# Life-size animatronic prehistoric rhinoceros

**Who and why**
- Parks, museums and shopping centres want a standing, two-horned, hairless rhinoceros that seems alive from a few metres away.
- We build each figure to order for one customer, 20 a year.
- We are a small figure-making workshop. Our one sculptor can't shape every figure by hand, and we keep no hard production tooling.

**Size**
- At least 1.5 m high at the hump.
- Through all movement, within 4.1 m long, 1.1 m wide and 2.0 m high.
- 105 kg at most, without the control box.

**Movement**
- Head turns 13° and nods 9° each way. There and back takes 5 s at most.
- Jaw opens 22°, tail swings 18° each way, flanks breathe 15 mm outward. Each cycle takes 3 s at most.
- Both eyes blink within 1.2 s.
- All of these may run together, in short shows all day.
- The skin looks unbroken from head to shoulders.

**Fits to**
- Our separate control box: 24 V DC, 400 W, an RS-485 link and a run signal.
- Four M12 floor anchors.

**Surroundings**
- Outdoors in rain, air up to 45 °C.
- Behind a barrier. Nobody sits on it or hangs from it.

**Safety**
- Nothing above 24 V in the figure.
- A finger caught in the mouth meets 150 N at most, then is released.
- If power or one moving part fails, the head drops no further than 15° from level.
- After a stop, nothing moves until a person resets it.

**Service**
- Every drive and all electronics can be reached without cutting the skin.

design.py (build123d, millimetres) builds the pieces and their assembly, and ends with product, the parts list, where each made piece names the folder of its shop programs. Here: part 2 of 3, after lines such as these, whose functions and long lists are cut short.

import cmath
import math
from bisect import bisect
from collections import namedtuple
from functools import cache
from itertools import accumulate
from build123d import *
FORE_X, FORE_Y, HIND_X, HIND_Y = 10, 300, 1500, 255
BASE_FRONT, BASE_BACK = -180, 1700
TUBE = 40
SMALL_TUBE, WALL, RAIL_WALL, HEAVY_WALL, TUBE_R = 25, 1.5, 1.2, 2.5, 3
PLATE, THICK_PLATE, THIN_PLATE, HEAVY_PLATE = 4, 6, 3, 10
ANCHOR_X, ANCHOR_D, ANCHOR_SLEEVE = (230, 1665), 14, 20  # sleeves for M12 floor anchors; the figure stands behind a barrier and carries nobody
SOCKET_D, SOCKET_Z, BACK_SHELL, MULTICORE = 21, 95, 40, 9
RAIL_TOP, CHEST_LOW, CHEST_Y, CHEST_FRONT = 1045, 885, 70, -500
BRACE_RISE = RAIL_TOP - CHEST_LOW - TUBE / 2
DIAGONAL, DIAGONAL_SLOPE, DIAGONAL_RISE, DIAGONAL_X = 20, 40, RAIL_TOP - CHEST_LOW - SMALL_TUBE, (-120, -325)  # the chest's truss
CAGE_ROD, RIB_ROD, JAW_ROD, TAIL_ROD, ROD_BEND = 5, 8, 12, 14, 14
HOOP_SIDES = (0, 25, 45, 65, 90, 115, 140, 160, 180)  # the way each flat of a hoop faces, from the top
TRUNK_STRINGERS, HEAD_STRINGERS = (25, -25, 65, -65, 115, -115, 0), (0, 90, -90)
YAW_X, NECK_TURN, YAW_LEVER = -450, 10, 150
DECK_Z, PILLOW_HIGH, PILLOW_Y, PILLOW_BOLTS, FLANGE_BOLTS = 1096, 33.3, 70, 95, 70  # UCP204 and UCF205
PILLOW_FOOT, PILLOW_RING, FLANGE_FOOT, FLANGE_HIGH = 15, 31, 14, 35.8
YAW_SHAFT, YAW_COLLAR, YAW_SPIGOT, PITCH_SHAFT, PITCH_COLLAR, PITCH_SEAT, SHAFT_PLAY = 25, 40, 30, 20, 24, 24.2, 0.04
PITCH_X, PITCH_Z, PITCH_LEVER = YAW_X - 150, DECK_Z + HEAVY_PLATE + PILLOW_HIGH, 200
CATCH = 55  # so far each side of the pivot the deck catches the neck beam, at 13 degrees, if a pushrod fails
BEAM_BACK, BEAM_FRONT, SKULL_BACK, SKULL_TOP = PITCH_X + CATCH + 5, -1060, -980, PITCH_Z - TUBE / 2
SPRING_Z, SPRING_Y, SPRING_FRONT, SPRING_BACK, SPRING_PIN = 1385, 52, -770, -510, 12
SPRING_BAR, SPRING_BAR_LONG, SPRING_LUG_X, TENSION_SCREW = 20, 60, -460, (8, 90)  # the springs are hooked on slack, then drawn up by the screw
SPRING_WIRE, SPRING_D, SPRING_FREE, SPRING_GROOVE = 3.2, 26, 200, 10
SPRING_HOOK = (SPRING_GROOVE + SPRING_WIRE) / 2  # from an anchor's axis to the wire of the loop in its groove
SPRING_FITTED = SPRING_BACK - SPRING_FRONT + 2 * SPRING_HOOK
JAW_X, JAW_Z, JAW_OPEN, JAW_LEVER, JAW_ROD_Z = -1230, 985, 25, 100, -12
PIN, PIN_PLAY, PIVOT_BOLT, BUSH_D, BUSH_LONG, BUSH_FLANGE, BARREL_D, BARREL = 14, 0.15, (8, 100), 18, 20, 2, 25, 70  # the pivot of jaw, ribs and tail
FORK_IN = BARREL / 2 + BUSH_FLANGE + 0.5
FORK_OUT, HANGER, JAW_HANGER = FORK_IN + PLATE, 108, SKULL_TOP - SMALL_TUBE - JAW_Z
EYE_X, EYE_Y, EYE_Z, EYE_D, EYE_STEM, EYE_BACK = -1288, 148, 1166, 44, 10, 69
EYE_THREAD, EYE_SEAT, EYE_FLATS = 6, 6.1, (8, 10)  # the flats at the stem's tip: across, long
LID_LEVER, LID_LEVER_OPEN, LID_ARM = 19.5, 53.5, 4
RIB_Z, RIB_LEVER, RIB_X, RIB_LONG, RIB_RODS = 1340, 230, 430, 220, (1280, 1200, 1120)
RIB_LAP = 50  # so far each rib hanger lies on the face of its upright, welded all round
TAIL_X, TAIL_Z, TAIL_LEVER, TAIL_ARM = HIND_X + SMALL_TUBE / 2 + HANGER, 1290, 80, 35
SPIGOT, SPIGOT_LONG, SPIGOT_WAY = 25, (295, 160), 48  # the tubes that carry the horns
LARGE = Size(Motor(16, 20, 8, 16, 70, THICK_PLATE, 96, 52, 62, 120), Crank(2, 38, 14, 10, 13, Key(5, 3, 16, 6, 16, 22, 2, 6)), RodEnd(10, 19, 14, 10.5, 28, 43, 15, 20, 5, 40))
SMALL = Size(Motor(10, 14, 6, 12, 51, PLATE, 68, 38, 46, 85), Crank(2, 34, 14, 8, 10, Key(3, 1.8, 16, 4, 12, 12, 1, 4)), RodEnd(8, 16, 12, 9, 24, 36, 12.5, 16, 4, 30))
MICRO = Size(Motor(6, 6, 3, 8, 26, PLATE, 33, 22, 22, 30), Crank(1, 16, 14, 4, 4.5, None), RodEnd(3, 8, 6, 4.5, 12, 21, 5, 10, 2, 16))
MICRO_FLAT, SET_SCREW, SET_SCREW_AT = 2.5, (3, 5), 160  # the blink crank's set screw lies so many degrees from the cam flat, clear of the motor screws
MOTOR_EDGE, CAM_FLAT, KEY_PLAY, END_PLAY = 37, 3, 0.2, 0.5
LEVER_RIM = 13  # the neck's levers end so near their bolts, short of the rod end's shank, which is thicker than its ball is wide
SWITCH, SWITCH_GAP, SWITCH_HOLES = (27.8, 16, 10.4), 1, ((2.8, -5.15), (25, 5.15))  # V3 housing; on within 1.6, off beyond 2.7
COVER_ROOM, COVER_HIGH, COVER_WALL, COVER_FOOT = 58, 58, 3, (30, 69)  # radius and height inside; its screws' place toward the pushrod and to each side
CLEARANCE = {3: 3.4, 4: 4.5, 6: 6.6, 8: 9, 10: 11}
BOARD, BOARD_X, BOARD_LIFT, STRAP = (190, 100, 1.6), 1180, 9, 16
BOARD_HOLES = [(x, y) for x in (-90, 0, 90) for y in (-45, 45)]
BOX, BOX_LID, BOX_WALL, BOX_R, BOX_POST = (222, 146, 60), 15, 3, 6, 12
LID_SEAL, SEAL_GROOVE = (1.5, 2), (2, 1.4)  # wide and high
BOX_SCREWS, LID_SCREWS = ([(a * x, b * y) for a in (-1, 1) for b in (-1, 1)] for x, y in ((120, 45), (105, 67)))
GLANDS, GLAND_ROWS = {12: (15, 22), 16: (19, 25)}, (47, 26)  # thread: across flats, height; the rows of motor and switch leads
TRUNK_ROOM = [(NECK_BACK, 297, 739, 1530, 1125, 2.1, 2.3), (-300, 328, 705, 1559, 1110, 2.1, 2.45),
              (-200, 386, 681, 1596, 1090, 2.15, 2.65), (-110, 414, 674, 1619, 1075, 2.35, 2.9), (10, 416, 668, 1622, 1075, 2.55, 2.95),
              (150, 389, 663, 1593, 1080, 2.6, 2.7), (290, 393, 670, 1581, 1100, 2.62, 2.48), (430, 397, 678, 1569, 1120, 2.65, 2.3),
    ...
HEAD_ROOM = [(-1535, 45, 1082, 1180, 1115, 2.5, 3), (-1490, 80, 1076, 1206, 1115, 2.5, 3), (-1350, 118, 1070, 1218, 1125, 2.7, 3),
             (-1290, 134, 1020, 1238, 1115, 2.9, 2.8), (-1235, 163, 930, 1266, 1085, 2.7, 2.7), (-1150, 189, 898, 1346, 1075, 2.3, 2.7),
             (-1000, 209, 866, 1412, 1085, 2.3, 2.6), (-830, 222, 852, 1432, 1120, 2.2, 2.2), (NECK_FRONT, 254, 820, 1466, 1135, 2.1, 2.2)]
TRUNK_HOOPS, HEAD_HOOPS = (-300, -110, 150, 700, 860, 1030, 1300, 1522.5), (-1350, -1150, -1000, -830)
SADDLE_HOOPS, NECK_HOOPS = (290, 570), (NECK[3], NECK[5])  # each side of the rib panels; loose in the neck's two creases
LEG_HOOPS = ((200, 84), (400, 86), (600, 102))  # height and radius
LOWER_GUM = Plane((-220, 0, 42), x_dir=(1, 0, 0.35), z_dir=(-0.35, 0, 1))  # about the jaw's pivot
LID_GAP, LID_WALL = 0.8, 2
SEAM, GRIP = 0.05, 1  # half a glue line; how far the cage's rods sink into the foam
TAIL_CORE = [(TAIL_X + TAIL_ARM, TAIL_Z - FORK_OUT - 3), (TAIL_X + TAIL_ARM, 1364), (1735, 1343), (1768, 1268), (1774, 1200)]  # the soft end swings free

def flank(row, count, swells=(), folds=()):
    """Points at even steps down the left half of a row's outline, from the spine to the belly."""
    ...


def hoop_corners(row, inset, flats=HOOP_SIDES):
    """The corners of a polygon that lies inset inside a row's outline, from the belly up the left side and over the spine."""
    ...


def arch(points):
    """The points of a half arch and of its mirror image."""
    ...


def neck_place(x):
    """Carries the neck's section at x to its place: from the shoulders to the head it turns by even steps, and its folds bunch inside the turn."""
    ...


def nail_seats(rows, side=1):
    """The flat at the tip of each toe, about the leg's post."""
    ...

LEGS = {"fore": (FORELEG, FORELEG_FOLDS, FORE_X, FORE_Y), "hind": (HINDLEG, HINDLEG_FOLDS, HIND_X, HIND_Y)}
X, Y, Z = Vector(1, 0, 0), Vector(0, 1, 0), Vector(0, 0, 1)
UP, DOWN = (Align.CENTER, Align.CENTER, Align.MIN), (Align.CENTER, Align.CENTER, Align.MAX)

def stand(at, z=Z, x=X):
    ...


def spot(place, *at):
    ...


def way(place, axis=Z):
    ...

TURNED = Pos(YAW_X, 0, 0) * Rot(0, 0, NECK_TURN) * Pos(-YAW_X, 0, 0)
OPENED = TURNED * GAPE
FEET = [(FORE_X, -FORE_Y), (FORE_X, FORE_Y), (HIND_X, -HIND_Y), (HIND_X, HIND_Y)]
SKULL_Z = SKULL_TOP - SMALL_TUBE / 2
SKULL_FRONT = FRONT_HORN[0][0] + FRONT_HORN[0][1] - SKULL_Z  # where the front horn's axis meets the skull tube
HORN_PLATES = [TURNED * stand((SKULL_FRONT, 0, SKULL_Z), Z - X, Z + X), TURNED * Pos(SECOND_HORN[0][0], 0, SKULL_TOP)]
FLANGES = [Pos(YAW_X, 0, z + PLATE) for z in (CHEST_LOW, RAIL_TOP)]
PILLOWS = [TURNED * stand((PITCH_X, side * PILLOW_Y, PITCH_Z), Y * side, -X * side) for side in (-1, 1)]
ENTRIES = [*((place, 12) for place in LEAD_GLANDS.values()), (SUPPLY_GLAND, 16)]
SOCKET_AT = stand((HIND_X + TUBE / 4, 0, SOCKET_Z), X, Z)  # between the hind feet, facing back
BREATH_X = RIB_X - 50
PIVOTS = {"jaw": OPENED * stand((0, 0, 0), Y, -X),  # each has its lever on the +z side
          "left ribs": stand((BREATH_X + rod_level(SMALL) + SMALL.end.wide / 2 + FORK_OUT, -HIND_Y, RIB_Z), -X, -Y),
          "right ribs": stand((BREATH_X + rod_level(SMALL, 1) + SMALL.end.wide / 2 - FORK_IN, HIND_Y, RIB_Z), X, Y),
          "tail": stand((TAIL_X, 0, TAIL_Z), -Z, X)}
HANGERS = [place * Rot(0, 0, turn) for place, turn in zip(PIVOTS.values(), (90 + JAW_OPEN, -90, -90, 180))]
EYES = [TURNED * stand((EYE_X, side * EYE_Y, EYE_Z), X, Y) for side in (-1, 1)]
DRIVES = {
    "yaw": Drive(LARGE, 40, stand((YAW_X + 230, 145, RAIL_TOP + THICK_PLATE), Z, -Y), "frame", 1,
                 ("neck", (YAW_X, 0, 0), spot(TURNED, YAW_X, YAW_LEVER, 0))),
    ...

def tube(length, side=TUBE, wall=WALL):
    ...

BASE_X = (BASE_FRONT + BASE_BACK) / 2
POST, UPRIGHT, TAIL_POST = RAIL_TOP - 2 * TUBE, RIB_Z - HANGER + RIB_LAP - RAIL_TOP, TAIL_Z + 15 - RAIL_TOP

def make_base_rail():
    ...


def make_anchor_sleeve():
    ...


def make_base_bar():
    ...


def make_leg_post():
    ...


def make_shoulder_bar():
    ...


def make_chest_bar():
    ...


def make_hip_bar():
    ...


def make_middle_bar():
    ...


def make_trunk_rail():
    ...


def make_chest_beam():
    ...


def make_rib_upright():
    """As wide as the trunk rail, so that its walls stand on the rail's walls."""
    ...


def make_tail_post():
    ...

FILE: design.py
TAIL_MOTOR_POST = DRIVES["tail"].place.position.Z - RAIL_TOP


def make_tail_motor_post():
    return tube(TAIL_MOTOR_POST, SMALL_TUBE)


def make_brace():
    half = BRACE_RISE / math.sqrt(2)
    with BuildPart() as brace:
        add(tube(2 * (half + SMALL_TUBE), SMALL_TUBE))
        for side in (-1, 1):
            split(bisect_by=Plane((side * half, 0, 0), z_dir=(side, 0, 1)), keep=Keep.BOTTOM)
    return brace.part


DIAGONAL_LONG = DIAGONAL_RISE / math.sin(math.radians(DIAGONAL_SLOPE))


def make_chest_diagonal():
    """Two of these make a truss of each upper and lower chest beam."""
    with BuildPart() as diagonal:
        add(tube(DIAGONAL_LONG + 2 * DIAGONAL, DIAGONAL))
        for side in (-1, 1):
            split(bisect_by=Plane((side * DIAGONAL_LONG / 2, 0, 0), z_dir=way(Rot(0, DIAGONAL_SLOPE, 0)) * side), keep=Keep.BOTTOM)
    return diagonal.part


def make_neck_beam():
    with BuildPart() as beam:
        add(tube(BEAM_BACK - BEAM_FRONT))
        with Locations(stand((PITCH_X - (BEAM_BACK + BEAM_FRONT) / 2, 0, 0), Y)):
            Hole(PITCH_SEAT / 2)
    return beam.part


def make_skull_tube():
    half = (SKULL_BACK - SKULL_FRONT) / 2
    with BuildPart() as skull:
        with Locations((-SMALL_TUBE, 0, 0)):
            add(tube(2 * (half + SMALL_TUBE), SMALL_TUBE, HEAVY_WALL))
        split(bisect_by=Plane((-half, 0, 0), z_dir=Z - X), keep=Keep.BOTTOM)
    return skull.part


# ---- Bent rods. A path is a list of corners, each with its bend's radius
def bends(path):
    """For each corner: where its arc starts, its middle, where it ends, its angle and its radius."""
    for (a, _), (b, r), (c, _) in zip(path, path[1:], path[2:]):
        u, v = (b - a).normalized(), (c - b).normalized()
        half = math.radians(u.get_angle(v)) / 2
        yield b - u * r * math.tan(half), b + (v - u).normalized() * r * (1 / math.cos(half) - 1), b + v * r * math.tan(half), math.degrees(2 * half), r


def rod_line(path):
    with BuildLine(mode=Mode.PRIVATE) as line:
        at = path[0][0]
        for start, middle, end, _, _ in bends(path):
            Line(at, start)
            ThreePointArc(start, middle, at := end)
        Line(at, path[-1][0])
    return line.wire()


def rod(path, d):
    with BuildPart() as bent:
        with BuildSketch(Plane(path[0][0], z_dir=path[1][0] - path[0][0])):
            Circle(d / 2)
        sweep(path=rod_line(path))
    return bent.part


def straight_rod(length, d):
    with BuildPart() as cut:
        Cylinder(d / 2, length)
    return cut.part


def hoop_path(row, inset):
    """A hoop is bent as round as its flats allow; its ends are butt welded."""
    first, *rest = hoop_corners(row, inset)
    corners, path = [*rest, first], []
    for a, b, c in zip([corners[-1], *corners], corners, [*corners[1:], corners[0]]):
        room = min((b - a).length, (c - b).length) / 2 - CAGE_ROD
        path.append((b, max(ROD_BEND, 5 * int(room / math.tan(math.radians((b - a).get_angle(c - b)) / 2) / 5))))
    butt, gap = (corners[0] + corners[-1]) / 2, (corners[0] - corners[-1]).normalized() / 2
    return [(butt + gap, 0), *path, (butt - gap, 0)]


def hoops(room, stations, inset):
    return [(row, inset) for row in room if row[0] in stations]


ON_FOAM = CAGE_ROD / 2 - GRIP
UNDER_STRINGERS, SET_DOWN = ON_FOAM + CAGE_ROD - GRIP, 0.25  # crossed rods sink into each other at their weld
TRUNK_CAGE, SADDLE_CAGE = hoops(TRUNK_ROOM, TRUNK_HOOPS, UNDER_STRINGERS), hoops(TRUNK_ROOM, SADDLE_HOOPS, UNDER_STRINGERS)
HEAD_CAGE = hoops(HEAD_ROOM, HEAD_HOOPS[:1], ON_FOAM) + hoops(HEAD_ROOM, HEAD_HOOPS[1:], UNDER_STRINGERS)
HOOPS = TRUNK_CAGE + SADDLE_CAGE + HEAD_CAGE
STANDOFF_Z = [z + CAGE_ROD / 2 for z in [RAIL_TOP] * len(TRUNK_CAGE + SADDLE_CAGE) + [SKULL_TOP] * 2 + [SKULL_TOP + TUBE] * 2]


def make_hoop(k):
    return rod(hoop_path(*HOOPS[k]), CAGE_ROD)


def neck_hoop_path(k):
    return hoop_path(NECK_HOOPS[k], CAGE_ROD - SET_DOWN)


def make_neck_hoop(k):
    """It hangs in the neck's skin and keeps it off the drives; nothing ties it to the armature."""
    return rod(neck_hoop_path(k), CAGE_ROD)


def standoff_length(k):
    """A standoff lies across the frame and laps its hoop on both sides."""
    line = [p for arc in bends(hoop_path(*HOOPS[k])) for p in arc[:3] if p.Y > 0]
    z = STANDOFF_Z[k]
    return next(round(2 * (a.Y + (b.Y - a.Y) * (z - a.Z) / (b.Z - a.Z))) + 6 for a, b in zip(line, line[1:]) if b.Z <= z < a.Z)


def make_standoff(k):
    return straight_rod(standoff_length(k), CAGE_ROD)


def standoff_place(k):
    return stand((HOOPS[k][0][0] - CAGE_ROD, 0, STANDOFF_Z[k]), Y)


STRUT_LAP = 20  # most hoops stand on a pair of upright rods, which lap the outside of a tube: its y, its size and its top
STRUT_TUBES = {1: (CHEST_Y, SMALL_TUBE, RAIL_TOP), **dict.fromkeys((2, 3, 5, 6, 8, 9), (HIND_Y, TUBE, RAIL_TOP)),
               11: (0, SMALL_TUBE, SKULL_TOP), **dict.fromkeys((12, 13), (0, TUBE, SKULL_TOP + TUBE))}
STRUTS = {k: (y + (size + CAGE_ROD) / 2, top - STRUT_LAP) for k, (y, size, top) in STRUT_TUBES.items()}


@cache
def strut_length(k):
    crossings = rod_line(hoop_path(*HOOPS[k])).intersect(Plane.XZ.offset(STRUTS[k][0]))
    return round(max(v.Z for v in crossings) - STRUTS[k][1]) + 4


def make_strut(k):
    return straight_rod(strut_length(k), CAGE_ROD)


def strut_places(k):
    return [Pos(HOOPS[k][0][0] + CAGE_ROD - SET_DOWN / 2, side * STRUTS[k][0], STRUTS[k][1] + strut_length(k) / 2) for side in (-1, 1)]


STRINGERS = [(sorted(TRUNK_CAGE + SADDLE_CAGE), a) for a in TRUNK_STRINGERS] + [(HEAD_CAGE[1:], a) for a in HEAD_STRINGERS]


def stringer_way(k):
    return way(Rot(-STRINGERS[k][1], 0, 0))


def stringer_path(k):
    """A stringer lies on the same flat of each hoop."""
    cage, facing = STRINGERS[k]
    side, out = len(HOOP_SIDES) - 2 + HOOP_SIDES.index(abs(facing)) * (1 if facing > 0 else -1), stringer_way(k)
    flats = [((c := hoop_corners(*hoop))[side], c[(side + 1) % len(c)]) for hoop in cage]
    points = [(a + b) / 2 + out * CAGE_ROD for a, b in flats]
    for _ in range(4):  # each corner is lifted until the rod just bears on its hoop
        ends = [a + (a - b).normalized() * 8 for a, b in (points[:2], points[:-3:-1])]
        path = [(p, ROD_BEND) for p in (ends[0], *points[1:-1], ends[1])]
        line = rod_line(path)
        points = [p + out * (CAGE_ROD - SET_DOWN - line.distance_to(Edge.make_line(*flat))) for p, flat in zip(points, flats)]
    return path


def make_stringer(k):
    return rod(stringer_path(k), CAGE_ROD)


SPOKE, RING_SWEEP = (TUBE + CAGE_ROD) / 2, 340


def leg_ring(k):
    """A leg hoop's radius; where its spoke, which crosses it along the post, starts at the ring and turns into it, and by how much."""
    r = LEG_HOOPS[k][1] - ON_FOAM
    back, reach = math.sqrt((r - CAGE_ROD) ** 2 - SPOKE ** 2), math.sqrt((r - ROD_BEND) ** 2 - (SPOKE - ROD_BEND) ** 2)
    return r, back, reach, math.degrees(math.atan2(reach, SPOKE - ROD_BEND))


def make_leg_hoop(k):
    """The spoke's free end is welded to the ring, which is so held on both sides."""
    r, back, reach, start = leg_ring(k)
    with BuildPart() as hoop:
        with BuildLine() as line:
            spoke = Line((SPOKE, -back), (SPOKE, reach))
            JernArc(spoke @ 1, spoke % 1, ROD_BEND, start)
            CenterArc((0, 0), r, start, RING_SWEEP)
        with BuildSketch(Plane(spoke @ 0, z_dir=Y)):
            Circle(CAGE_ROD / 2)
        sweep(path=line.wire())
    return hoop.part


JAW_BOW = [(Vector(x, y, JAW_ROD_Z), 2 * JAW_ROD) for x, y in arch([(0, 0), (-285, 28), (-64, FORK_OUT + JAW_ROD / 2), (-22, FORK_OUT + JAW_ROD / 2)]) if x]
TAIL_PATH = [(Vector(x, 0, z), 2 * TAIL_ROD) for x, z in TAIL_CORE]


def make_jaw_bow():
    return rod(JAW_BOW, JAW_ROD)


def make_tail_core():
    return rod(TAIL_PATH, TAIL_ROD)


def make_rib_rod():
    return straight_rod(RIB_LONG, RIB_ROD)


# ---- Laser-cut plates, each on z = 0
def plate(outline, radius, holes, thick=PLATE, windows=()):
    """An outline with rounded corners; holes are (x, y, diameter)."""
    with BuildPart() as cut:
        with BuildSketch():
            with BuildLine():
                FilletPolyline(outline, radius=radius, close=True)
            make_face()
            for window in windows:
                with BuildLine():
                    FilletPolyline(window, radius=radius, close=True)
                make_face(mode=Mode.SUBTRACT)
            for x, y, d in holes:
                with Locations((x, y)):
                    Circle(d / 2, mode=Mode.SUBTRACT)
        extrude(amount=thick, dir=Z)
    return cut.part


def oblong(x0, x1, y0, y1):
    return [(x0, y0), (x1, y0), (x1, y1), (x0, y1)]


def square(pitch):
    return oblong(-pitch / 2, pitch / 2, -pitch / 2, pitch / 2)


def motor_screws(size):
    return [(p.real, p.imag) for p in (cmath.rect(size.motor.circle / 2, math.radians(a)) for a in (60, 180, 300))]


def switch_screws(size):
    return [(size.crank.hub / 2 + SWITCH_GAP + x, y) for x, y in SWITCH_HOLES]


def motor_holes(size):
    """The shaft's way, three motor screws, and two M3 threads for the park switch."""
    return [(0, 0, size.motor.collar + 2), *((x, y, CLEARANCE[size.motor.screw]) for x, y in motor_screws(size)), *((x, y, 3) for x, y in switch_screws(size))]


def make_rail_cap():
    """As large as the tube, so that it covers the sawn edge; its seam is dressed flush."""
    return plate(square(TUBE), TUBE_R, [], THIN_PLATE)


def make_chest_plate():
    half, wide = YAW_X - CHEST_FRONT, CHEST_Y + 5
    return plate(oblong(-half, half, -wide, wide), 5, [(0, 0, 40), *((x, y, CLEARANCE[10]) for x, y in square(FLANGE_BOLTS))])


def make_yaw_motor_plate():
    holes = [*motor_holes(LARGE), *((s * COVER_FOOT[1], -COVER_FOOT[0], 4) for s in SIDES)]
    return plate(oblong(-82, 82, -46, 46), 12, holes, THICK_PLATE)


def make_motor_plate():
    return plate([(-36, -MOTOR_EDGE), (88, -MOTOR_EDGE), (88, -15), (30, 34), (-36, 34)], 4, motor_holes(SMALL))


def make_yoke_deck():
    """About the yaw axis: the seats of the pillow blocks, the two bars that catch the neck beam, and the yaw lever."""
    x = PITCH_X - YAW_X
    front, wide = x - 65, PILLOW_Y + 20
    outline = [(front, -wide), (x + 66, -wide), (32, -28), (32, 12), (95, 18), (95, 38), (28, 50),
               (LEVER_RIM, YAW_LEVER - 16), (LEVER_RIM, YAW_LEVER + 16), (-16, YAW_LEVER + 16), (-36, 70),
               (x + 66, wide), (front, wide), (front, 50), (x - CATCH, 30), (x - CATCH, -30), (front, -50)]
    bolts = [(x + dx * PILLOW_BOLTS / 2, dy * PILLOW_Y, CLEARANCE[10]) for dx, dy in square(2)]
    return plate(outline, 8, [(0, 0, YAW_SPIGOT + 0.3), (0, YAW_LEVER, 10.2), *bolts], HEAVY_PLATE, [oblong(x - CATCH + 20, x + CATCH - 10, -45, 45)])


PITCH_MOTOR = spot(TURNED.inverse(), *DRIVES["pitch"].place.position)


def make_yoke_web():
    """About the pitch motor's shaft, x forward and y down: it stands on the deck and carries the springs' lug."""
    at = PITCH_MOTOR
    foot, lug = at.Z - DECK_Z - HEAVY_PLATE, (at.X - SPRING_LUG_X, at.Z - SPRING_Z)
    outline = [(-48, -82), (lug[0] + 14, lug[1] - 40), (150, foot), (-20, foot), (-48, 46)]
    holes = [*motor_holes(LARGE), *((COVER_FOOT[0], s * COVER_FOOT[1], 4) for s in SIDES)]
    return plate(outline, 6, holes, THICK_PLATE, [[(-17, 86), (97, 86), (120, foot - 28), (0, foot - 28)]])


def make_spring_lug():
    """About the tension screw; its long edge is welded to the web."""
    return plate([(-13, -12), (PITCH_MOTOR.Y, -27), (PITCH_MOTOR.Y, 27), (-13, 12)], 2, [(0, 0, CLEARANCE[TENSION_SCREW[0]])], HEAVY_PLATE)


def make_pitch_lever():
    """About the pitch axis, x forward."""
    pin = (PITCH_X - SPRING_FRONT, SPRING_Z - PITCH_Z)
    outline = [(35, -10), (150, -10), (pin[0] + 14, pin[1] + 17), (-LEVER_RIM - 3, PITCH_LEVER + 12)]
    return plate(outline, 10, [(0, PITCH_LEVER, 10.2), (*pin, SPRING_PIN + 0.2)], windows=[[(50, 32), (131, 32), (156, 230), (12, 194)]])


def hanger(length, foot, thick):
    return plate([(-20, -20), (20, -20), (length, -foot / 2), (length, foot / 2), (20, 20), (-20, 20)], 1, [(0, 0, BARREL_D + 0.3)], thick)


def make_jaw_hanger():
    return hanger(JAW_HANGER, 50, HEAVY_PLATE)


def make_rib_hanger():
    return hanger(HANGER, SMALL_TUBE - 1, THICK_PLATE)


def make_tail_hanger():
    return hanger(HANGER, SMALL_TUBE, HEAVY_PLATE)


PIVOT_EYE, LEVER_EYE = (0, 0, PIVOT_BOLT[0] + 0.2), 8.2  # a fork's holes for the pivot's bolt and the rod end's


def make_jaw_cheek():
    return plate([(-16, -20), (52, -22), (52, -2), (12, 16), (-16, 16)], 6, [PIVOT_EYE])


def make_jaw_lever():
    tip = cmath.rect(JAW_LEVER, math.radians(90 + JAW_OPEN / 2))
    outline = [(-16, -20), (52, -22), (52, -2), (14, 18), (tip.real + 10, tip.imag + 14), (tip.real - 14, tip.imag + 10)]
    return plate(outline, 6, [PIVOT_EYE, (tip.real, tip.imag, LEVER_EYE)])


def make_tail_cheek():
    return plate(oblong(-16, TAIL_ARM + 14, -14, 14), 8, [PIVOT_EYE, (TAIL_ARM, 0, TAIL_ROD + 0.3)])


def make_tail_lever():
    outline = [(-16, -14), (TAIL_ARM + 14, -14), (TAIL_ARM + 14, 14), (18, 20), (11, TAIL_LEVER + 12), (-11, TAIL_LEVER + 12)]
    return plate(outline, 8, [PIVOT_EYE, (TAIL_ARM, 0, TAIL_ROD + 0.3), (0, TAIL_LEVER, LEVER_EYE)])


def rib_seats():
    """Where the rib rods lie against the flank, outward and up from the hinge."""
    wall = flank(next(row for row in TRUNK_ROOM if row[0] == RIB_X), 240)
    return [(round(-min(wall, key=lambda p: abs(p[2] - z))[1] - HIND_Y - RIB_ROD), z - RIB_Z) for z in RIB_RODS]


def rib_arm(hub, holes):
    """A curved arm with half-round seats for the rods."""
    seats = rib_seats()
    (u0, v0), (u1, v1), (u2, v2) = seats
    outline = [(u0 - 24, v0 - 10), (u2 - 18, v2 - 14), (u2 - 1, v2 - 14), (u1 - 1, v1), (u0 - 3, v0 + 12), (12, 17), *hub]
    return plate(outline, 5, [*holes, *((u, v, RIB_ROD + 0.2) for u, v in seats)])


def make_rib_cheek():
    return rib_arm([(-16, 17), (-16, -14)], [PIVOT_EYE])


def make_rib_lever():
    return rib_arm([(-RIB_LEVER - 11, 10), (-RIB_LEVER - 11, -10), (0, -18)], [PIVOT_EYE, (-RIB_LEVER, 0, LEVER_EYE)])


def make_eye_bracket():
    foot, half = SKULL_TOP - EYE_Z, EYE_Y + 10
    outline = [(-12, foot), (12, foot), (22, -13), (half, -9), (half, 9), (24, 13), (16, 19), (-16, 19), (-24, 13), (-half, 9), (-half, -9), (-22, -13)]
    return plate(outline, 2, [*motor_holes(MICRO), (-EYE_Y, 0, EYE_SEAT), (EYE_Y, 0, EYE_SEAT)])


def make_horn_plate():
    return plate(oblong(-21, 21, -16, 16), 4, [], THICK_PLATE)


def make_spigot(length):
    with BuildPart() as spigot:
        Cylinder(SPIGOT / 2, length)
        Hole(SPIGOT / 2 - HEAVY_WALL)
    return spigot.part


def make_board_strap():
    return plate(oblong(-HIND_Y, HIND_Y, -STRAP / 2, STRAP / 2), 2, [(x, 0, 4) for x, y in BOX_SCREWS if y > 0], THIN_PLATE)


def make_socket_tab():
    return plate(oblong(TUBE - SOCKET_Z, 20, -20, 20), 2, [(0, 0, SOCKET_D + 0.3)])


# ---- Turned and milled pieces
def turned(profile, bore=0):
    """A piece turned about z; profile: (diameter, z) along its outside."""
    with BuildPart() as piece:
        with BuildSketch(Plane.XZ):
            Polygon((bore / 2, profile[0][1]), *((d / 2, z) for d, z in profile), (bore / 2, profile[-1][1]), align=None)
        revolve(axis=Axis.Z)
        if bore >= PIN:
            chamfer([e for e in edges().filter_by(GeomType.CIRCLE) if abs(e.radius - bore / 2) < 0.001], LEAD_IN)
    return piece.part


def stepped(*steps, lead=1):
    """A profile from z = 0 up, from (diameter, length) steps, with a lead-in at each end."""
    marks = [0, *accumulate(length for _, length in steps)]
    points = [(d, z) for (d, _), a, b in zip(steps, marks, marks[1:]) for z in (a, b)]
    (d0, _), (d1, top) = points[0], points[-1]
    return [(d0 - 2 * lead, 0), (d0, lead), *points[1:-1], (d1, top - lead), (d1 - 2 * lead, top)]


LEAD_IN, EYE_PEG, SPRING_PIN_END = 0.5, 16, 6
YAW_NECK = DECK_Z - RAIL_TOP - PLATE - FLANGE_HIGH
PITCH_SHOULDER, PITCH_JOURNAL = PILLOW_Y - 12.7, PILLOW_RING + 4
LID_HUB = EYE_D / 2 + LID_GAP
HOOK_END = [(SPRING_PIN, SPRING_PIN_END), (SPRING_GROOVE, 4), (SPRING_PIN, SPRING_Y - 2 - SPRING_BAR_LONG / 2)]
ANCHOR_HALF = SPRING_Y + 2 + SPRING_PIN_END
TURNED_PIECES = {  # outside and bore
    "yaw shaft": (stepped((YAW_SPIGOT, HEAVY_PLATE + 4), (YAW_COLLAR, YAW_NECK), (YAW_SHAFT - SHAFT_PLAY, RAIL_TOP - CHEST_LOW + FLANGE_HIGH + 4)), 0),
    "pitch shaft": (stepped((PITCH_SHAFT - SHAFT_PLAY, PITCH_JOURNAL), (PITCH_COLLAR, 2 * PITCH_SHOULDER), (PITCH_SHAFT - SHAFT_PLAY, PITCH_JOURNAL)), 0),
    "spring anchor": (stepped((SPRING_PIN, SPRING_PIN_END), (SPRING_GROOVE, 4), (SPRING_PIN, 2 * SPRING_Y - 4), (SPRING_GROOVE, 4), (SPRING_PIN, SPRING_PIN_END)), 0),
    "spring bar": (stepped(*HOOK_END, (SPRING_BAR, SPRING_BAR_LONG), *HOOK_END[::-1]), 0),
    "pivot pin": (stepped((PIN, 2 * FORK_IN), lead=0.3), PIVOT_BOLT[0] + 0.2),  # a bolt clamps it between the fork's cheeks
    "pivot barrel": (stepped((BARREL_D, BARREL), lead=LEAD_IN), BUSH_D),
    "bush": (stepped((24, BUSH_FLANGE), (BUSH_D + 0.05, BUSH_LONG), lead=LEAD_IN), PIN + PIN_PLAY),
    "eye stem": (stepped((EYE_STEM, EYE_BACK - EYE_D / 2 + EYE_PEG), (EYE_THREAD, PLATE - 0.5), (4.4, 2), (EYE_THREAD, 9.5), lead=LEAD_IN), 0),
    "large spacer": ([(15, 0), (15, LARGE.end.spacer)], 10.2),
    "small spacer": ([(12, 0), (12, SMALL.end.spacer)], 8.2),
    "micro spacer": ([(6, 0), (6, MICRO.end.spacer)], 3.2),
}


def make_turned(name):
    return turned(*TURNED_PIECES[name])


def make_spring_bar():
    """It shares the tension screw's pull between the two springs."""
    with BuildPart() as bar:
        add(make_turned("spring bar"))
        with Locations(stand((0, 0, ANCHOR_HALF), X, Y)):
            Hole(TENSION_SCREW[0] / 2)
    return bar.part


def make_eye_stem():
    """A spanner holds it by its flats while the nut is tightened; then the eyeball covers them."""
    with BuildPart() as stem:
        add(make_turned("eye stem"))
        with GridLocations(0, EYE_FLATS[0] + EYE_STEM, 1, 2):
            Box(EYE_STEM, EYE_STEM, EYE_FLATS[1], align=UP, mode=Mode.SUBTRACT)
    return stem.part


def key_floor(size):
    return size.motor.shaft / 2 - size.crank.key.sunk


def shaft_end(size):
    """Where a motor's shaft ends, short of the crank's face or of the floor of its recess."""
    gap, _, hub_high, arm, _, key = size.crank
    return gap + hub_high + arm - (key.recess + END_PLAY if key else 1)


def make_crank(name):
    """An arm on a hub. The hub's flat is the cam: it faces the park switch when the axis is at rest."""
    drive = DRIVES[name]
    motor, crank, end = drive.size
    r = crank.hub / 2 + 1
    flank_way = cmath.rect(1, math.acos((r - crank.tip) / drive.throw))
    a, b = r * flank_way, drive.throw + crank.tip * flank_way
    with BuildPart() as piece:
        Cylinder(crank.hub / 2, crank.hub_high, align=UP)
        with Locations(Rot(0, 0, -round(drive.angle)) * Pos(crank.hub / 2 - CAM_FLAT, 0, 0)):
            Box(r, 2 * r, crank.hub_high, align=(Align.MIN, Align.CENTER, Align.MIN), mode=Mode.SUBTRACT)
        with BuildSketch(Plane.XY.offset(crank.hub_high)):
            with BuildLine():
                ThreePointArc((a.real, a.imag), (-r, 0), (a.real, -a.imag))
                Line((a.real, -a.imag), (b.real, -b.imag))
                ThreePointArc((b.real, -b.imag), (drive.throw + crank.tip, 0), (b.real, b.imag))
                Line((b.real, b.imag), (a.real, a.imag))
            make_face()
        extrude(amount=crank.arm)
        with Locations(stand((0, 0, 0), -Z)):
            CounterSinkHole(motor.shaft / 2, motor.shaft / 2 + LEAD_IN, counter_sink_angle=90)
        with Locations((drive.throw, 0, 0)):
            Hole(end.pin / 2)
        if key := crank.key:
            Box(key_floor(drive.size) + key.wide + KEY_PLAY, key.wide, 2 * crank.hub, align=(Align.MAX, Align.CENTER, Align.CENTER), mode=Mode.SUBTRACT)
            with Locations((0, 0, crank.hub_high + crank.arm)):
                Hole((key.washer + END_PLAY) / 2, key.recess)
        else:
            with Locations(Rot(0, 0, drive.set_angle) * stand((0, 0, crank.hub_high / 2), X, Y)):
                Cylinder(SET_SCREW[0] / 2, crank.hub, align=UP, mode=Mode.SUBTRACT)
    return piece.part


def make_spring():
    with BuildPart() as spring:
        Cylinder(SPRING_D / 2, SPRING_FITTED, align=UP)
        Hole(SPRING_D / 2 - SPRING_WIRE)
        with Locations(*(stand((0, 0, z), Y) for z in (SPRING_HOOK, SPRING_FITTED - SPRING_HOOK))):
            Hole(SPRING_PIN / 2)  # the loops
    return spring.part


# ---- Eyes, each about its centre, z toward the bracket and y up
def make_eyeball():
    with BuildPart() as eye:
        Sphere(EYE_D / 2)
        with Locations((0, 0, EYE_D / 2)):
            Hole(EYE_STEM / 2 + 0.15, EYE_PEG)
    return eye.part


def eyelid(k):
    """A gore of a sphere on a sleeve that turns on the eye's stem, with a lever for the rod end."""
    tip = spot(EYES[k].inverse(), *DRIVES["blink"].ends[2 * k + 1].position)
    with BuildPart() as lid:
        with BuildSketch(Plane.XZ.rotated((0, 0, (55, 25)[k]))):
            Circle(LID_HUB + LID_WALL)
            split(bisect_by=Plane.YZ)
        revolve(axis=Axis.Z, revolution_arc=100)
        Cylinder(EYE_STEM / 2 + 3, EYE_BACK - 0.6, align=UP)
        with Locations((0, 0, LID_HUB - 4)):
            Cone(15, EYE_STEM / 2 + 2, 14, align=UP)
        with BuildSketch(Plane.XY.offset(tip.Z - MICRO.end.wide / 2 - LID_ARM)):
            SlotCenterPoint((tip.X / 2, tip.Y / 2), (tip.X, tip.Y), 9)
            with Locations((tip.X, tip.Y)):
                Circle(1.6, mode=Mode.SUBTRACT)
        extrude(amount=LID_ARM)
        Sphere(LID_HUB, mode=Mode.SUBTRACT)
        Cylinder(EYE_STEM / 2 + 0.25, 3 * EYE_BACK, mode=Mode.SUBTRACT)
    return lid.part


def make_eyelid_left():
    return eyelid(0)


def make_eyelid_right():
    return eyelid(1)


# ---- Covers of the two large cranks
def cover_plan(r, end):
    with BuildSketch() as plan:
        with BuildLine():
            CenterArc((0, 0), r, 90, 180)
            Polyline((0, -r), (end, -r), (end, r), (0, r))
        make_face()
    return plan.sketch


def make_crank_cover():
    """About the motor's shaft, x toward the pushrod, where it is open; a gap at the plate lets the yaw switch's lead in."""
    outside, room = cover_plan(COVER_ROOM + COVER_WALL, COVER_ROOM), cover_plan(COVER_ROOM, 2 * COVER_ROOM)
    x, y = COVER_FOOT
    with BuildPart() as cover:
        extrude(outside, COVER_HIGH + COVER_WALL, dir=Z)
        extrude(room, COVER_HIGH, dir=Z, mode=Mode.SUBTRACT)
        with Locations((x, -y), (x, y)):
            Box(20, 2 * (y - COVER_ROOM) - COVER_WALL, COVER_WALL, align=UP)
            Hole(CLEARANCE[4] / 2)
        with Locations((0, COVER_ROOM)):
            Box(24, 20, 12, align=UP, mode=Mode.SUBTRACT)
    return cover.part


# ---- Bought parts
HEX, CAP_HEAD, BUTTON_HEAD, HEX_HEAD = {3: 5.5, 6: 10, 8: 13, 10: 16}, {3: 5.5, 4: 7, 6: 10, 8: 13, 10: 16}, {4: (7.6, 2.2), 6: (10.5, 3.3)}, {8: 5.3}
LOCK_NUT, THIN_NUT, EYE_WASHER = {3: (2.4, 4), 6: (5.2, 7), 8: (6.8, 9.2), 10: (8.4, 11.4)}, {3: 1.5, 8: 4, 10: 5}, (6.4, 12, 1.6)


@cache
def make_stud(d, length):
    with BuildPart() as stud:
        Cylinder(d / 2, length, align=DOWN)
        chamfer(edges().sort_by(Axis.Z)[0], min(0.6, 0.12 * d))
    return stud.part


@cache
def make_screw(d, length, head=True):
    """ISO 4762 cap screw, or without its head an ISO 4026 set screw."""
    with BuildPart() as screw:
        add(make_stud(d, length))
        if head:
            Cylinder(CAP_HEAD[d] / 2, d, align=UP)
        with BuildSketch(Plane.XY.offset(d * head)):
            RegularPolygon(d * (0.4 if head else 0.25), 6, major_radius=False)
        extrude(amount=-0.55 * d if head else -0.39 * length, mode=Mode.SUBTRACT)
    return screw.part


def make_button_screw(d, length):
    """ISO 7380."""
    head, high = BUTTON_HEAD[d]
    with BuildPart() as screw:
        add(make_stud(d, length))
        Cylinder(head / 2, high, align=UP)
        fillet(edges().sort_by(Axis.Z)[-1], 0.85 * high)
        with BuildSketch(Plane.XY.offset(high)):
            RegularPolygon(d / 3, 6, major_radius=False)
        extrude(amount=-0.6 * high, mode=Mode.SUBTRACT)
    return screw.part


def make_hex_bolt(d, length):
    """ISO 4017."""
    with BuildPart() as bolt:
        add(make_stud(d, length))
        with BuildSketch():
            RegularPolygon(HEX[d] / 2, 6, major_radius=False)
        extrude(amount=HEX_HEAD[d])
    return bolt.part


def make_washer(bore, d, thick):
    return turned([(d, 0), (d, thick)], bore)


def make_key(key):
    with BuildPart() as piece:
        Box(key.wide, key.wide, key.long, align=(Align.MAX, Align.CENTER, Align.MAX))
    return piece.part


@cache
def make_nut(d, lock=True):
    """ISO 10511 lock nut, or ISO 4035 thin nut."""
    with BuildPart() as nut:
        with BuildSketch():
            RegularPolygon(HEX[d] / 2, 6, major_radius=False)
        extrude(amount=LOCK_NUT[d][0] if lock else THIN_NUT[d])
        if lock:
            Cylinder(0.44 * HEX[d], LOCK_NUT[d][1], align=UP)
        Hole(d / 2)
    return nut.part


def motor_lead(size):
    """The end of a gearmotor's can, where its lead comes out."""
    m = size.motor
    return -0.3 * m.housing, 0.4 * m.housing + m.can_long, -m.plate - m.can / 2 - 2


def make_gearmotor(size):
    """A wiper-type worm gearmotor behind its plate, whose face is z = 0."""
    m = size.motor
    x, y, z = motor_lead(size)
    with BuildPart() as motor:
        with Locations((0, 0, -m.plate)):
            Cylinder(m.housing / 2, m.depth, align=DOWN)
        fillet(edges().sort_by(Axis.Z)[0], m.depth / 5)
        with Locations(stand((x, y, z), Y)):
            Cylinder(m.can / 2, m.can_long, align=DOWN)
            Cylinder(m.can / 4, y + m.housing / 2, align=DOWN)
        with Locations((0, 0, -m.plate)):
            Hole(m.collar / 2 + 0.03, m.depth / 2)
        with Locations((0, 0, -m.plate - m.depth / 2)):
            Cylinder(m.collar / 2 + 3.1, 4.2, mode=Mode.SUBTRACT)
        with Locations(*((x, y, -m.plate) for x, y in motor_screws(size))):
            Hole(m.screw / 2, m.screw_long)
    return motor.part

def make_motor_shaft(size):
    m, crank, _ = size
    with BuildPart() as shaft:
        with Locations((0, 0, -m.plate - m.depth / 2)):
            Cylinder(m.collar / 2 + 3, 4)
            Cylinder(m.collar / 2 - 0.015, m.depth / 2 + m.plate + crank.gap, align=UP)
        Cylinder(m.shaft / 2 - 0.015, shaft_end(size), align=UP)
        chamfer(edges().sort_by(Axis.Z)[-1], LEAD_IN)
        if key := crank.key:
            with Locations((-key_floor(size), 0, shaft_end(size))):
                add(make_key(key), mode=Mode.SUBTRACT)
            with Locations((0, 0, shaft_end(size))):
                Hole(key.screw / 2, key.screw_long)
        else:
            with Locations((-MICRO_FLAT, 0, 0)):
                Box(m.shaft, m.shaft, m.depth, align=(Align.MAX, Align.CENTER, Align.MIN), mode=Mode.SUBTRACT)
    return shaft.part


def make_rod_end(size):
    """The head's flats run out at 45 degrees into the round shank; its spanner collar is left off"""
    e = size.end
    flat = e.head / 2 + 1
    with BuildPart() as end:
        Cylinder(e.head / 2, e.ring)
        with Locations(stand((e.reach, 0, 0), X, Y)):
            Cylinder(e.shank / 2, e.reach - e.head / 2 + 1.5, align=DOWN)
            Hole(e.pin / 2, e.thread)
        with BuildSketch(Plane.XZ):
            side = [(-flat, e.ring / 2), (flat, e.ring / 2), (flat + e.reach, e.ring / 2 + e.reach)]
            Polygon(*((x, -z) for x, z in side), *side[::-1], align=None)
        extrude(amount=e.head, both=True, mode=Mode.INTERSECT)
        Sphere(e.ball / 2 + 0.04, mode=Mode.SUBTRACT)
    return end.part


def make_rod_ball(size):
    e = size.end
    with BuildPart() as ball:
        Sphere(e.ball / 2)
        Cylinder(e.ball, e.wide, mode=Mode.INTERSECT)
        Hole(e.pin / 2 + 0.02)
    return ball.part


Insert = namedtuple("Insert", "bore collar race below above")  # the inner ring of a bearing unit, about the middle of its balls
UC204, UC205 = Insert(PITCH_SHAFT, 30, 40, 12.7, PILLOW_RING - 12.7), Insert(YAW_SHAFT, 35, 45, 14.3, 19.8)
RACE_WIDE, RING_SCREW = 15, 5
FLANGE_RINGS = [place * Pos(0, 0, FLANGE_HIGH - UC205.above) * Rot(0, 0, 180) for place in FLANGES]
PILLOW_RINGS = [place * Rot(0, 0, 90) for place in PILLOWS]


def ring_form(insert, play=0):
    with BuildPart() as ring:
        with Locations((0, 0, -insert.below - 20 * bool(play))):
            Cylinder(insert.collar / 2 + 10 * play, insert.below + insert.above + 40 * bool(play), align=UP)
        Cylinder(insert.race / 2 + play, RACE_WIDE + 2 * play)
    return ring.part


def make_inner_ring(insert):  # with one of its two set screws
    with BuildPart() as ring:
        add(ring_form(insert))
        Hole(insert.bore / 2)
        with Locations(stand((0, 0, insert.above - RING_SCREW), X, Y)):
            Cylinder(3, insert.collar, align=UP, mode=Mode.SUBTRACT)
    return ring.part


def make_flange_bearing():
    with BuildPart() as housing:
        with BuildSketch():
            RectangleRounded(95, 95, 12)
            with Locations(*square(FLANGE_BOLTS)):
                Circle(6, mode=Mode.SUBTRACT)
        extrude(amount=FLANGE_FOOT)
        Cylinder(35, 27, align=UP)
        fillet(edges().sort_by(Axis.Z)[-1], 3)
        with Locations((0, 0, FLANGE_HIGH - UC205.above)):
            add(ring_form(UC205, 0.04), mode=Mode.SUBTRACT)
    return housing.part


def make_pillow_block():
    """About its shaft, y up."""
    with BuildPart() as housing:
        with BuildSketch(Plane.XZ.offset(PILLOW_HIGH)):
            RectangleRounded(127, 38, 8)
            with Locations((-PILLOW_BOLTS / 2, 0), (PILLOW_BOLTS / 2, 0)):
                Circle(6, mode=Mode.SUBTRACT)
        extrude(amount=-PILLOW_FOOT)
        Cylinder(32, 20)
        add(ring_form(UC204, 0.04), mode=Mode.SUBTRACT)
    return housing.part


def make_park_switch():
    with BuildPart() as switch:
        Box(*SWITCH, align=(Align.MIN, Align.CENTER, Align.MIN))
        with Locations(*SWITCH_HOLES):
            Hole(1.6)
    return switch.part


def make_socket():
    with BuildPart() as socket:
        Cylinder(14.5, 3, align=UP)
        Cylinder(12, 14, align=UP)
        Cylinder(SOCKET_D / 2, 16, align=DOWN)
        Cylinder(SOCKET_D / 2 - 1, BACK_SHELL, align=DOWN)
        with Locations((0, 0, 14)):
            Hole(9, 10)
    return socket.part


def make_cable_tie(out, wide):
    """A band round a 40 mm tube and the cables on its +x side; its head is left off"""
    half = TUBE / 2
    with BuildPart() as tie:
        with BuildSketch(mode=Mode.PRIVATE) as inside:
            Polygon((-half, -half), (half, -half), (half + out, -wide / 2), (half + out, wide / 2), (half, half), (-half, half), align=None)
            fillet(inside.vertices(), TUBE_R)
        with BuildSketch():
            offset(inside.sketch, 1.3)
            add(inside.sketch, mode=Mode.SUBTRACT)
        extrude(amount=2.4, both=True)
    return tie.part


def make_socket_nut():
    with BuildPart() as nut:
        with BuildSketch():
            RegularPolygon(13, 6, major_radius=False)
            Circle(SOCKET_D / 2, mode=Mode.SUBTRACT)
        extrude(amount=5)
    return nut.part


def box_room(more=0):
    """The inside of the board's box, more into its wall; the lid's screws lie outside it, in the corners."""
    with BuildSketch(mode=Mode.PRIVATE) as room:
        Rectangle(*(size + 2 * (more - BOX_WALL) for size in BOX[:2]))
        with GridLocations(*BOX[:2], 2, 2):
            RectangleRounded(2 * (BOX_POST - more), 2 * (BOX_POST - more), BOX_R - more, mode=Mode.SUBTRACT)
    return room.sketch


def seal_line(wide):
    return box_room((BOX_WALL + wide) / 2) - box_room((BOX_WALL - wide) / 2)


def tray(high):
    """Either part of the board's box."""
    room = Pos(0, 0, BOX_WALL) * box_room()
    with BuildPart() as part:
        with BuildSketch():
            RectangleRounded(*BOX[:2], BOX_R)
        extrude(amount=high)
        extrude(room, high, dir=Z, mode=Mode.SUBTRACT)
    return part.part


def make_board_box():  # bought with its entries tapped
    with BuildPart() as box:
        add(tray(BOX[2]))
        with BuildSketch():
            RectangleRounded(*(2 * v + STRAP for v in BOX_SCREWS[-1]), BOX_R)
            with Locations(*BOX_SCREWS):
                Circle(CLEARANCE[4] / 2, mode=Mode.SUBTRACT)
        extrude(amount=BOX_WALL)
        with Locations(*((x, y, BOARD_LIFT) for x, y in BOARD_HOLES)):
            Cylinder(3.5, BOARD_LIFT, align=DOWN)
            Hole(1.5, 7.5)
        with Locations(*((x, y, BOX[2]) for x, y in LID_SCREWS)):
            Hole(2, 12)
        for place, d in ENTRIES:
            with Locations(place):
                Hole(d / 2, BOX_WALL)
    return box.part


def make_box_lid():
    groove = Pos(0, 0, BOX_LID) * seal_line(SEAL_GROOVE[0])
    with BuildPart() as lid:
        add(tray(BOX_LID))
        extrude(groove, SEAL_GROOVE[1], dir=-Z, mode=Mode.SUBTRACT)
        with Locations(*LID_SCREWS):
            Hole(CLEARANCE[4] / 2)
    return lid.part


def make_lid_seal():
    ring = seal_line(LID_SEAL[0])
    with BuildPart() as seal:
        extrude(ring, LID_SEAL[1], dir=Z)
    return seal.part


def make_gland(d, bore):
    flats, high = GLANDS[d]
    with BuildPart() as gland:
        Cylinder(d / 2, 16)
        with BuildSketch():
            RegularPolygon(flats / 2, 6, major_radius=False)
        extrude(amount=3.5)
        with Locations((0, 0, high)):
            Cylinder(0.56 * flats, high - 5.5, align=DOWN)
        fillet(edges().sort_by(Axis.Z)[-1], 3)
        Hole(bore / 2)
    return gland.part


def make_driver_board():
    length, width, thick = BOARD
    return plate(oblong(-length / 2, length / 2, -width / 2, width / 2), 3, [(x, y, 3.2) for x, y in BOARD_HOLES], thick)


# ---- Where the copies go
def sized(size):
    return [drive for drive in DRIVES.values() if drive.size is size]


def rod_ends(size):
    return [end for drive in sized(size) for end in drive.ends]


def motor_bolts(size):
    return [d.place * Pos(x, y, 0) * make_screw(size.motor.screw, size.motor.screw_long) for d in sized(size) for x, y in motor_screws(size)]


def set_screw(drive):
    c = drive.size.crank
    return drive.shaft * stand((-MICRO_FLAT - SET_SCREW[1], 0, c.gap + c.hub_high / 2), -X, Y) * make_screw(*SET_SCREW, False)


def keys(size):
    return spread([d.shaft * Pos(-key_floor(size), 0, shaft_end(size)) for d in sized(size)], make_key(size.crank.key))


def end_washers(size):
    key = size.crank.key
    return spread([d.shaft * Pos(0, 0, shaft_end(size) + END_PLAY) for d in sized(size)], make_washer(CLEARANCE[key.screw] - 0.2, key.washer, key.washer_thick))


def end_screws(size):
    key = size.crank.key
    return spread([d.shaft * Pos(0, 0, shaft_end(size) + END_PLAY + key.washer_thick) for d in sized(size)], make_button_screw(key.screw, key.screw_long))


def crank_of(name):
    return DRIVES[name].crank * Pos(0, 0, DRIVES[name].size.crank.gap) * make_crank(name)


def crank_pin(name, length):
    end = DRIVES[name].size.end
    return DRIVES[name].links[-1] * Pos(0, 0, end.wide / 2) * make_screw(end.pin, length)


def pushrods(name):
    d = DRIVES[name]
    return [link * stand(((d.rod + d.stud) / 2, 0, 0), X, Y) * make_stud(d.size.end.pin, d.stud) for link in d.links]


def lever_seats(size):
    """Where the head of each lever's bolt bears, and its grip. At the lids the head lies on the ball, away from the eye."""
    wide = size.end.wide
    if size is MICRO:
        return [(end * stand((0, 0, -wide / 2), -Z), wide + LID_ARM) for end in rod_ends(size)[1::2]]
    thick = lambda d: HEAVY_PLATE if d is DRIVES["yaw"] else PLATE
    return [(end * Pos(0, 0, wide / 2 + thick(d)), wide + thick(d)) for d in sized(size) for end in d.ends[1::2]]


def lever_bolts(size):
    return [seat * make_screw(size.end.pin, size.end.bolt) for seat, _ in lever_seats(size)]


def lever_nuts(size):
    return [seat * stand((0, 0, -grip), -Z) * make_nut(size.end.pin) for seat, grip in lever_seats(size)]


def jam_nuts(size):
    return [end * stand((size.end.reach, 0, 0), X, Y) * make_nut(size.end.pin, False) for end in rod_ends(size)]


def spacers(size, name):
    return spread([end * Pos(0, 0, -size.end.wide / 2 - size.end.spacer) for end in rod_ends(size)[::2]], make_turned(name))


def spread(places, piece):
    return [place * piece for place in places]


SIDES = (-1, 1)
BEARING_BOLTS = [(place * Pos(x, y, FLANGE_FOOT), FLANGE_FOOT + PLATE) for place in FLANGES for x, y in square(FLANGE_BOLTS)]
BEARING_BOLTS += [(place * stand((s * PILLOW_BOLTS / 2, PILLOW_FOOT - PILLOW_HIGH, 0), Y), PILLOW_FOOT + HEAVY_PLATE) for place in PILLOWS for s in SIDES]
RING_SCREWS = [place * stand(((ring.bore - SHAFT_PLAY) / 2 + 5, 0, ring.above - RING_SCREW), X, Y)
               for places, ring in ((FLANGE_RINGS, UC205), (PILLOW_RINGS, UC204)) for place in places]
NAILS = [Pos(x, -side * y, 0) * seat.location for rows, _, x, y in LEGS.values() for side in (1, -1) for seat in nail_seats(rows, side)]
BRACES = [Pos(x + s * (TUBE + BRACE_RISE) / 2, side * HIND_Y, RAIL_TOP - TUBE - BRACE_RISE / 2) * Rot(0, -s * 45, 0) for x, s in ((FORE_X, 1), (HIND_X, -1)) for side in SIDES]
DIAGONALS = [Pos(x, side * CHEST_Y, CHEST_LOW + DIAGONAL_RISE / 2) * Rot(0, 0, turn) * Rot(0, -DIAGONAL_SLOPE, 0) for side in SIDES for x, turn in zip(DIAGONAL_X, (0, 180))]
TENSIONER = TURNED * stand((SPRING_LUG_X, 0, SPRING_Z), X, Y)
COVERS = [DRIVES["yaw"].place * Rot(0, 0, -90), DRIVES["pitch"].place]  # each turned toward its pushrod
LOWER_MOUTH = OPENED * LOWER_GUM.location

if __name__ == "__main__":
    bar_z = RAIL_TOP - TUBE / 2
    assembly = Compound(children=[
        *spread([Pos(BASE_X, s * FORE_Y, TUBE / 2) for s in SIDES], make_base_rail()),  # Base rail
        *spread([stand((x, s * FORE_Y, TUBE / 2), X, Y) for s in SIDES for x in (BASE_FRONT - THIN_PLATE, BASE_BACK)], make_rail_cap()),  # Rail cap
        *spread([stand((x, 0, TUBE / 2), Z, Y) for x in (BASE_FRONT + TUBE / 2, HIND_X)], make_base_bar()),  # Base bar
        *spread([Pos(x, s * FORE_Y, TUBE / 2) for s in SIDES for x in ANCHOR_X], make_anchor_sleeve()),  # Anchor sleeve
        SOCKET_AT * Pos(0, 0, -PLATE) * make_socket_tab(),  # Socket tab-1
        SOCKET_AT * make_socket(),  # Socket-1
        SOCKET_AT * stand((0, 0, -PLATE), -Z) * make_socket_nut(),  # Socket nut-1
        *spread([stand((x, y, TUBE + POST / 2), X, Z) for x, y in FEET], make_leg_post()),  # Leg post
        stand((FORE_X, 0, bar_z), Z, Y) * make_shoulder_bar(),  # Shoulder bar-1
        stand((FORE_X, 0, CHEST_LOW - TUBE / 2), Z, Y) * make_chest_bar(),  # Chest bar-1
        stand((BREATH_X, 0, RAIL_TOP - SMALL_TUBE / 2), Z, Y) * make_middle_bar(),  # Middle bar-1
        stand((HIND_X, 0, bar_z), Z, Y) * make_hip_bar(),  # Hip bar-1
        *spread([Pos((FORE_X + HIND_X) / 2, s * HIND_Y, bar_z) for s in SIDES], make_trunk_rail()),  # Trunk rail
        *spread(BRACES, make_brace()),  # Brace
        *spread([Pos((CHEST_FRONT + FORE_X - TUBE / 2) / 2, s * CHEST_Y, z - SMALL_TUBE / 2) for z in (CHEST_LOW, RAIL_TOP) for s in SIDES], make_chest_beam()),  # Chest beam
        *spread(DIAGONALS, make_chest_diagonal()),  # Chest diagonal
        *spread([p * Pos(0, 0, -PLATE) for p in FLANGES], make_chest_plate()),  # Chest plate
        *spread([stand(spot(p, HANGER - RIB_LAP + UPRIGHT / 2, 0, (THICK_PLATE + TUBE) / 2), X, Z) for p in HANGERS[1:3]], make_rib_upright()),  # Rib upright
        stand((HIND_X, 0, RAIL_TOP + TAIL_POST / 2), X, Z) * make_tail_post(),  # Tail post-1
        stand((HIND_X, DRIVES["tail"].place.position.Y, RAIL_TOP + TAIL_MOTOR_POST / 2), X, Z) * make_tail_motor_post(),  # Tail motor post-1
        *spread([Pos(x, y, LEG_HOOPS[0][0]) for x, y in FEET], make_leg_hoop(0)),  # Ankle hoop
        *spread([Pos(x, y, LEG_HOOPS[1][0]) for x, y in FEET], make_leg_hoop(1)),  # Shin hoop
        *spread([Pos(x, y, LEG_HOOPS[2][0]) for x, y in FEET], make_leg_hoop(2)),  # Knee hoop
        Location() * make_hoop(0),  # Trunk hoop A-1
        standoff_place(0) * make_standoff(0),  # Trunk standoff A-1
        Location() * make_hoop(1),  # Trunk hoop B-1
        standoff_place(1) * make_standoff(1),  # Trunk standoff B-1
        Location() * make_hoop(2),  # Trunk hoop C-1
        standoff_place(2) * make_standoff(2),  # Trunk standoff C-1
        Location() * make_hoop(3),  # Trunk hoop D-1
        standoff_place(3) * make_standoff(3),  # Trunk standoff D-1
        Location() * make_hoop(4),  # Trunk hoop E-1
        standoff_place(4) * make_standoff(4),  # Trunk standoff E-1
        Location() * make_hoop(5),  # Trunk hoop F-1
        standoff_place(5) * make_standoff(5),  # Trunk standoff F-1
        Location() * make_hoop(6),  # Trunk hoop G-1
        standoff_place(6) * make_standoff(6),  # Trunk standoff G-1
        Location() * make_hoop(7),  # Trunk hoop H-1
        standoff_place(7) * make_standoff(7),  # Trunk standoff H-1
        Location() * make_hoop(8),  # Saddle hoop A-1
        standoff_place(8) * make_standoff(8),  # Saddle standoff A-1
        Location() * make_hoop(9),  # Saddle hoop B-1
        standoff_place(9) * make_standoff(9),  # Saddle standoff B-1
        neck_place(NECK_HOOPS[0][0]) * make_neck_hoop(0),  # Neck hoop A-1
        neck_place(NECK_HOOPS[1][0]) * make_neck_hoop(1),  # Neck hoop B-1
        TURNED * make_hoop(10),  # Skull hoop A-1
        TURNED * standoff_place(10) * make_standoff(10),  # Skull standoff A-1
        TURNED * make_hoop(11),  # Skull hoop B-1
        TURNED * standoff_place(11) * make_standoff(11),  # Skull standoff B-1
        TURNED * make_hoop(12),  # Skull hoop C-1
        TURNED * standoff_place(12) * make_standoff(12),  # Skull standoff C-1
        TURNED * make_hoop(13),  # Skull hoop D-1
        TURNED * standoff_place(13) * make_standoff(13),  # Skull standoff D-1
        Location() * make_stringer(0),  # Stringer A-1
        Location() * make_stringer(1),  # Stringer B-1
        Location() * make_stringer(2),  # Stringer C-1
        Location() * make_stringer(3),  # Stringer D-1
        Location() * make_stringer(4),  # Stringer E-1
        Location() * make_stringer(5),  # Stringer F-1
        Location() * make_stringer(6),  # Stringer G-1
        TURNED * make_stringer(7),  # Stringer H-1
        TURNED * make_stringer(8),  # Stringer I-1
        TURNED * make_stringer(9),  # Stringer J-1
        *spread(strut_places(1), make_strut(1)),  # Hoop strut B
        *spread(strut_places(2), make_strut(2)),  # Hoop strut C
        *spread(strut_places(3), make_strut(3)),  # Hoop strut D
        *spread(strut_places(5), make_strut(5)),  # Hoop strut F
        *spread(strut_places(6), make_strut(6)),  # Hoop strut G
        *spread(strut_places(8), make_strut(8)),  # Saddle strut A
        *spread(strut_places(9), make_strut(9)),  # Saddle strut B
        *spread([TURNED * p for p in strut_places(11)], make_strut(11)),  # Skull strut B
        *spread([TURNED * p for p in strut_places(12)], make_strut(12)),  # Skull strut C
        *spread([TURNED * p for p in strut_places(13)], make_strut(13)),  # Skull strut D
        *spread(FLANGES, make_flange_bearing()),  # Flange bearing
        *spread(FLANGE_RINGS, make_inner_ring(UC205)),  # Flange bearing ring
        *spread(PILLOWS, make_pillow_block()),  # Pillow block
        *spread(PILLOW_RINGS, make_inner_ring(UC204)),  # Pillow block ring
        *spread(RING_SCREWS, make_screw(6, 5, False)),  # Ring set screw
        *[p * make_screw(10, 35) for p, _ in BEARING_BOLTS[:8]],  # Bearing bolt
        *[p * make_screw(10, 40) for p, _ in BEARING_BOLTS[8:]],  # Pillow bolt
        *[p * stand((0, 0, -grip), -Z) * make_nut(10) for p, grip in BEARING_BOLTS],  # Bearing nut
        stand((YAW_X, 0, DECK_Z + HEAVY_PLATE + 4), -Z) * make_turned("yaw shaft"),  # Yaw shaft-1
        TURNED * Pos(YAW_X, 0, DECK_Z) * make_yoke_deck(),  # Yoke deck-1
        DRIVES["pitch"].place * Pos(0, 0, -THICK_PLATE) * make_yoke_web(),  # Yoke web-1
        TURNED * stand((PITCH_X, -PITCH_SHOULDER - PITCH_JOURNAL, PITCH_Z), Y) * make_turned("pitch shaft"),  # Pitch shaft-1
        TURNED * Pos((BEAM_BACK + BEAM_FRONT) / 2, 0, PITCH_Z) * make_neck_beam(),  # Neck beam-1
        TURNED * Pos((SKULL_BACK + SKULL_FRONT) / 2, 0, SKULL_Z) * make_skull_tube(),  # Skull tube-1
        *spread([TURNED * stand((PITCH_X, y, PITCH_Z), Y, -X) for y in (-TUBE / 2 - PLATE, TUBE / 2)], make_pitch_lever()),  # Pitch lever
        TURNED * stand((SPRING_FRONT, -ANCHOR_HALF, SPRING_Z), Y) * make_turned("spring anchor"),  # Spring anchor-1
        TURNED * stand((SPRING_BACK, -ANCHOR_HALF, SPRING_Z), Y) * make_spring_bar(),  # Spring bar-1
        TENSIONER * Pos(0, 0, -HEAVY_PLATE) * make_spring_lug(),  # Spring lug-1
        TENSIONER * make_hex_bolt(*TENSION_SCREW),  # Tension screw-1
        *spread([TENSIONER * stand((0, 0, -grip), -Z) for grip in (HEAVY_PLATE, SPRING_LUG_X - SPRING_BACK + SPRING_BAR / 2)], make_nut(TENSION_SCREW[0], False)),  # Tension nut
        *spread([TURNED * stand((SPRING_FRONT - SPRING_HOOK, s * SPRING_Y, SPRING_Z), X, -Z) for s in SIDES], make_spring()),  # Balance spring
        *spread(HORN_PLATES, make_horn_plate()),  # Horn plate
        HORN_PLATES[0] * Pos(0, 0, THICK_PLATE + SPIGOT_LONG[0] / 2) * make_spigot(SPIGOT_LONG[0]),  # Front spigot-1
        HORN_PLATES[1] * Pos(0, 0, THICK_PLATE + SPIGOT_LONG[1] / 2) * make_spigot(SPIGOT_LONG[1]),  # Second spigot-1
        HANGERS[0] * Pos(0, 0, -HEAVY_PLATE / 2) * make_jaw_hanger(),  # Jaw hanger-1
        *spread([p * Pos(0, 0, -THICK_PLATE / 2) for p in HANGERS[1:3]], make_rib_hanger()),  # Rib hanger
        HANGERS[3] * Pos(0, 0, -HEAVY_PLATE / 2) * make_tail_hanger(),  # Tail hanger-1
        *spread([p * Pos(0, 0, -BARREL / 2) for p in HANGERS], make_turned("pivot barrel")),  # Pivot barrel
        *spread([p * stand((0, 0, s * (BARREL / 2 + BUSH_FLANGE)), -Z * s) for p in HANGERS for s in SIDES], make_turned("bush")),  # Bush
        *spread([p * Pos(0, 0, -FORK_IN) for p in PIVOTS.values()], make_turned("pivot pin")),  # Pivot pin
        *[p * Pos(0, 0, FORK_OUT) * make_screw(*PIVOT_BOLT) for p in PIVOTS.values()],  # Pivot bolt
        *[p * stand((0, 0, -FORK_OUT), -Z) * make_nut(PIVOT_BOLT[0]) for p in PIVOTS.values()],  # Pivot nut
        PIVOTS["jaw"] * Pos(0, 0, FORK_IN) * make_jaw_lever(),  # Jaw lever-1
        PIVOTS["jaw"] * Pos(0, 0, -FORK_OUT) * make_jaw_cheek(),  # Jaw cheek-1
        OPENED * make_jaw_bow(),  # Jaw bow-1
        *spread([PIVOTS[name] * Pos(0, 0, FORK_IN) for name in DRIVES["breathing"].moves], make_rib_lever()),  # Rib lever
        *spread([PIVOTS[name] * Pos(0, 0, -FORK_OUT) for name in DRIVES["breathing"].moves], make_rib_cheek()),  # Rib cheek
        *spread([stand((RIB_X, s * (HIND_Y + u), RIB_Z + v), X, Y) for s in SIDES for u, v in rib_seats()], make_rib_rod()),  # Rib rod
        PIVOTS["tail"] * Pos(0, 0, FORK_IN) * make_tail_lever(),  # Tail lever-1
        PIVOTS["tail"] * Pos(0, 0, -FORK_OUT) * make_tail_cheek(),  # Tail cheek-1
        Location() * make_tail_core(),  # Tail core-1
        DRIVES["blink"].place * Pos(0, 0, -PLATE) * make_eye_bracket(),  # Eye bracket-1
        *spread([p * Pos(0, 0, EYE_D / 2 - EYE_PEG) for p in EYES], make_eye_stem()),  # Eye stem
        *spread([p * Pos(0, 0, EYE_BACK + PLATE) for p in EYES], make_washer(*EYE_WASHER)),  # Eye washer
        *[p * Pos(0, 0, EYE_BACK + PLATE + EYE_WASHER[2]) * make_nut(EYE_THREAD) for p in EYES],  # Eye nut
        *spread(EYES, make_eyeball()),  # Eyeball
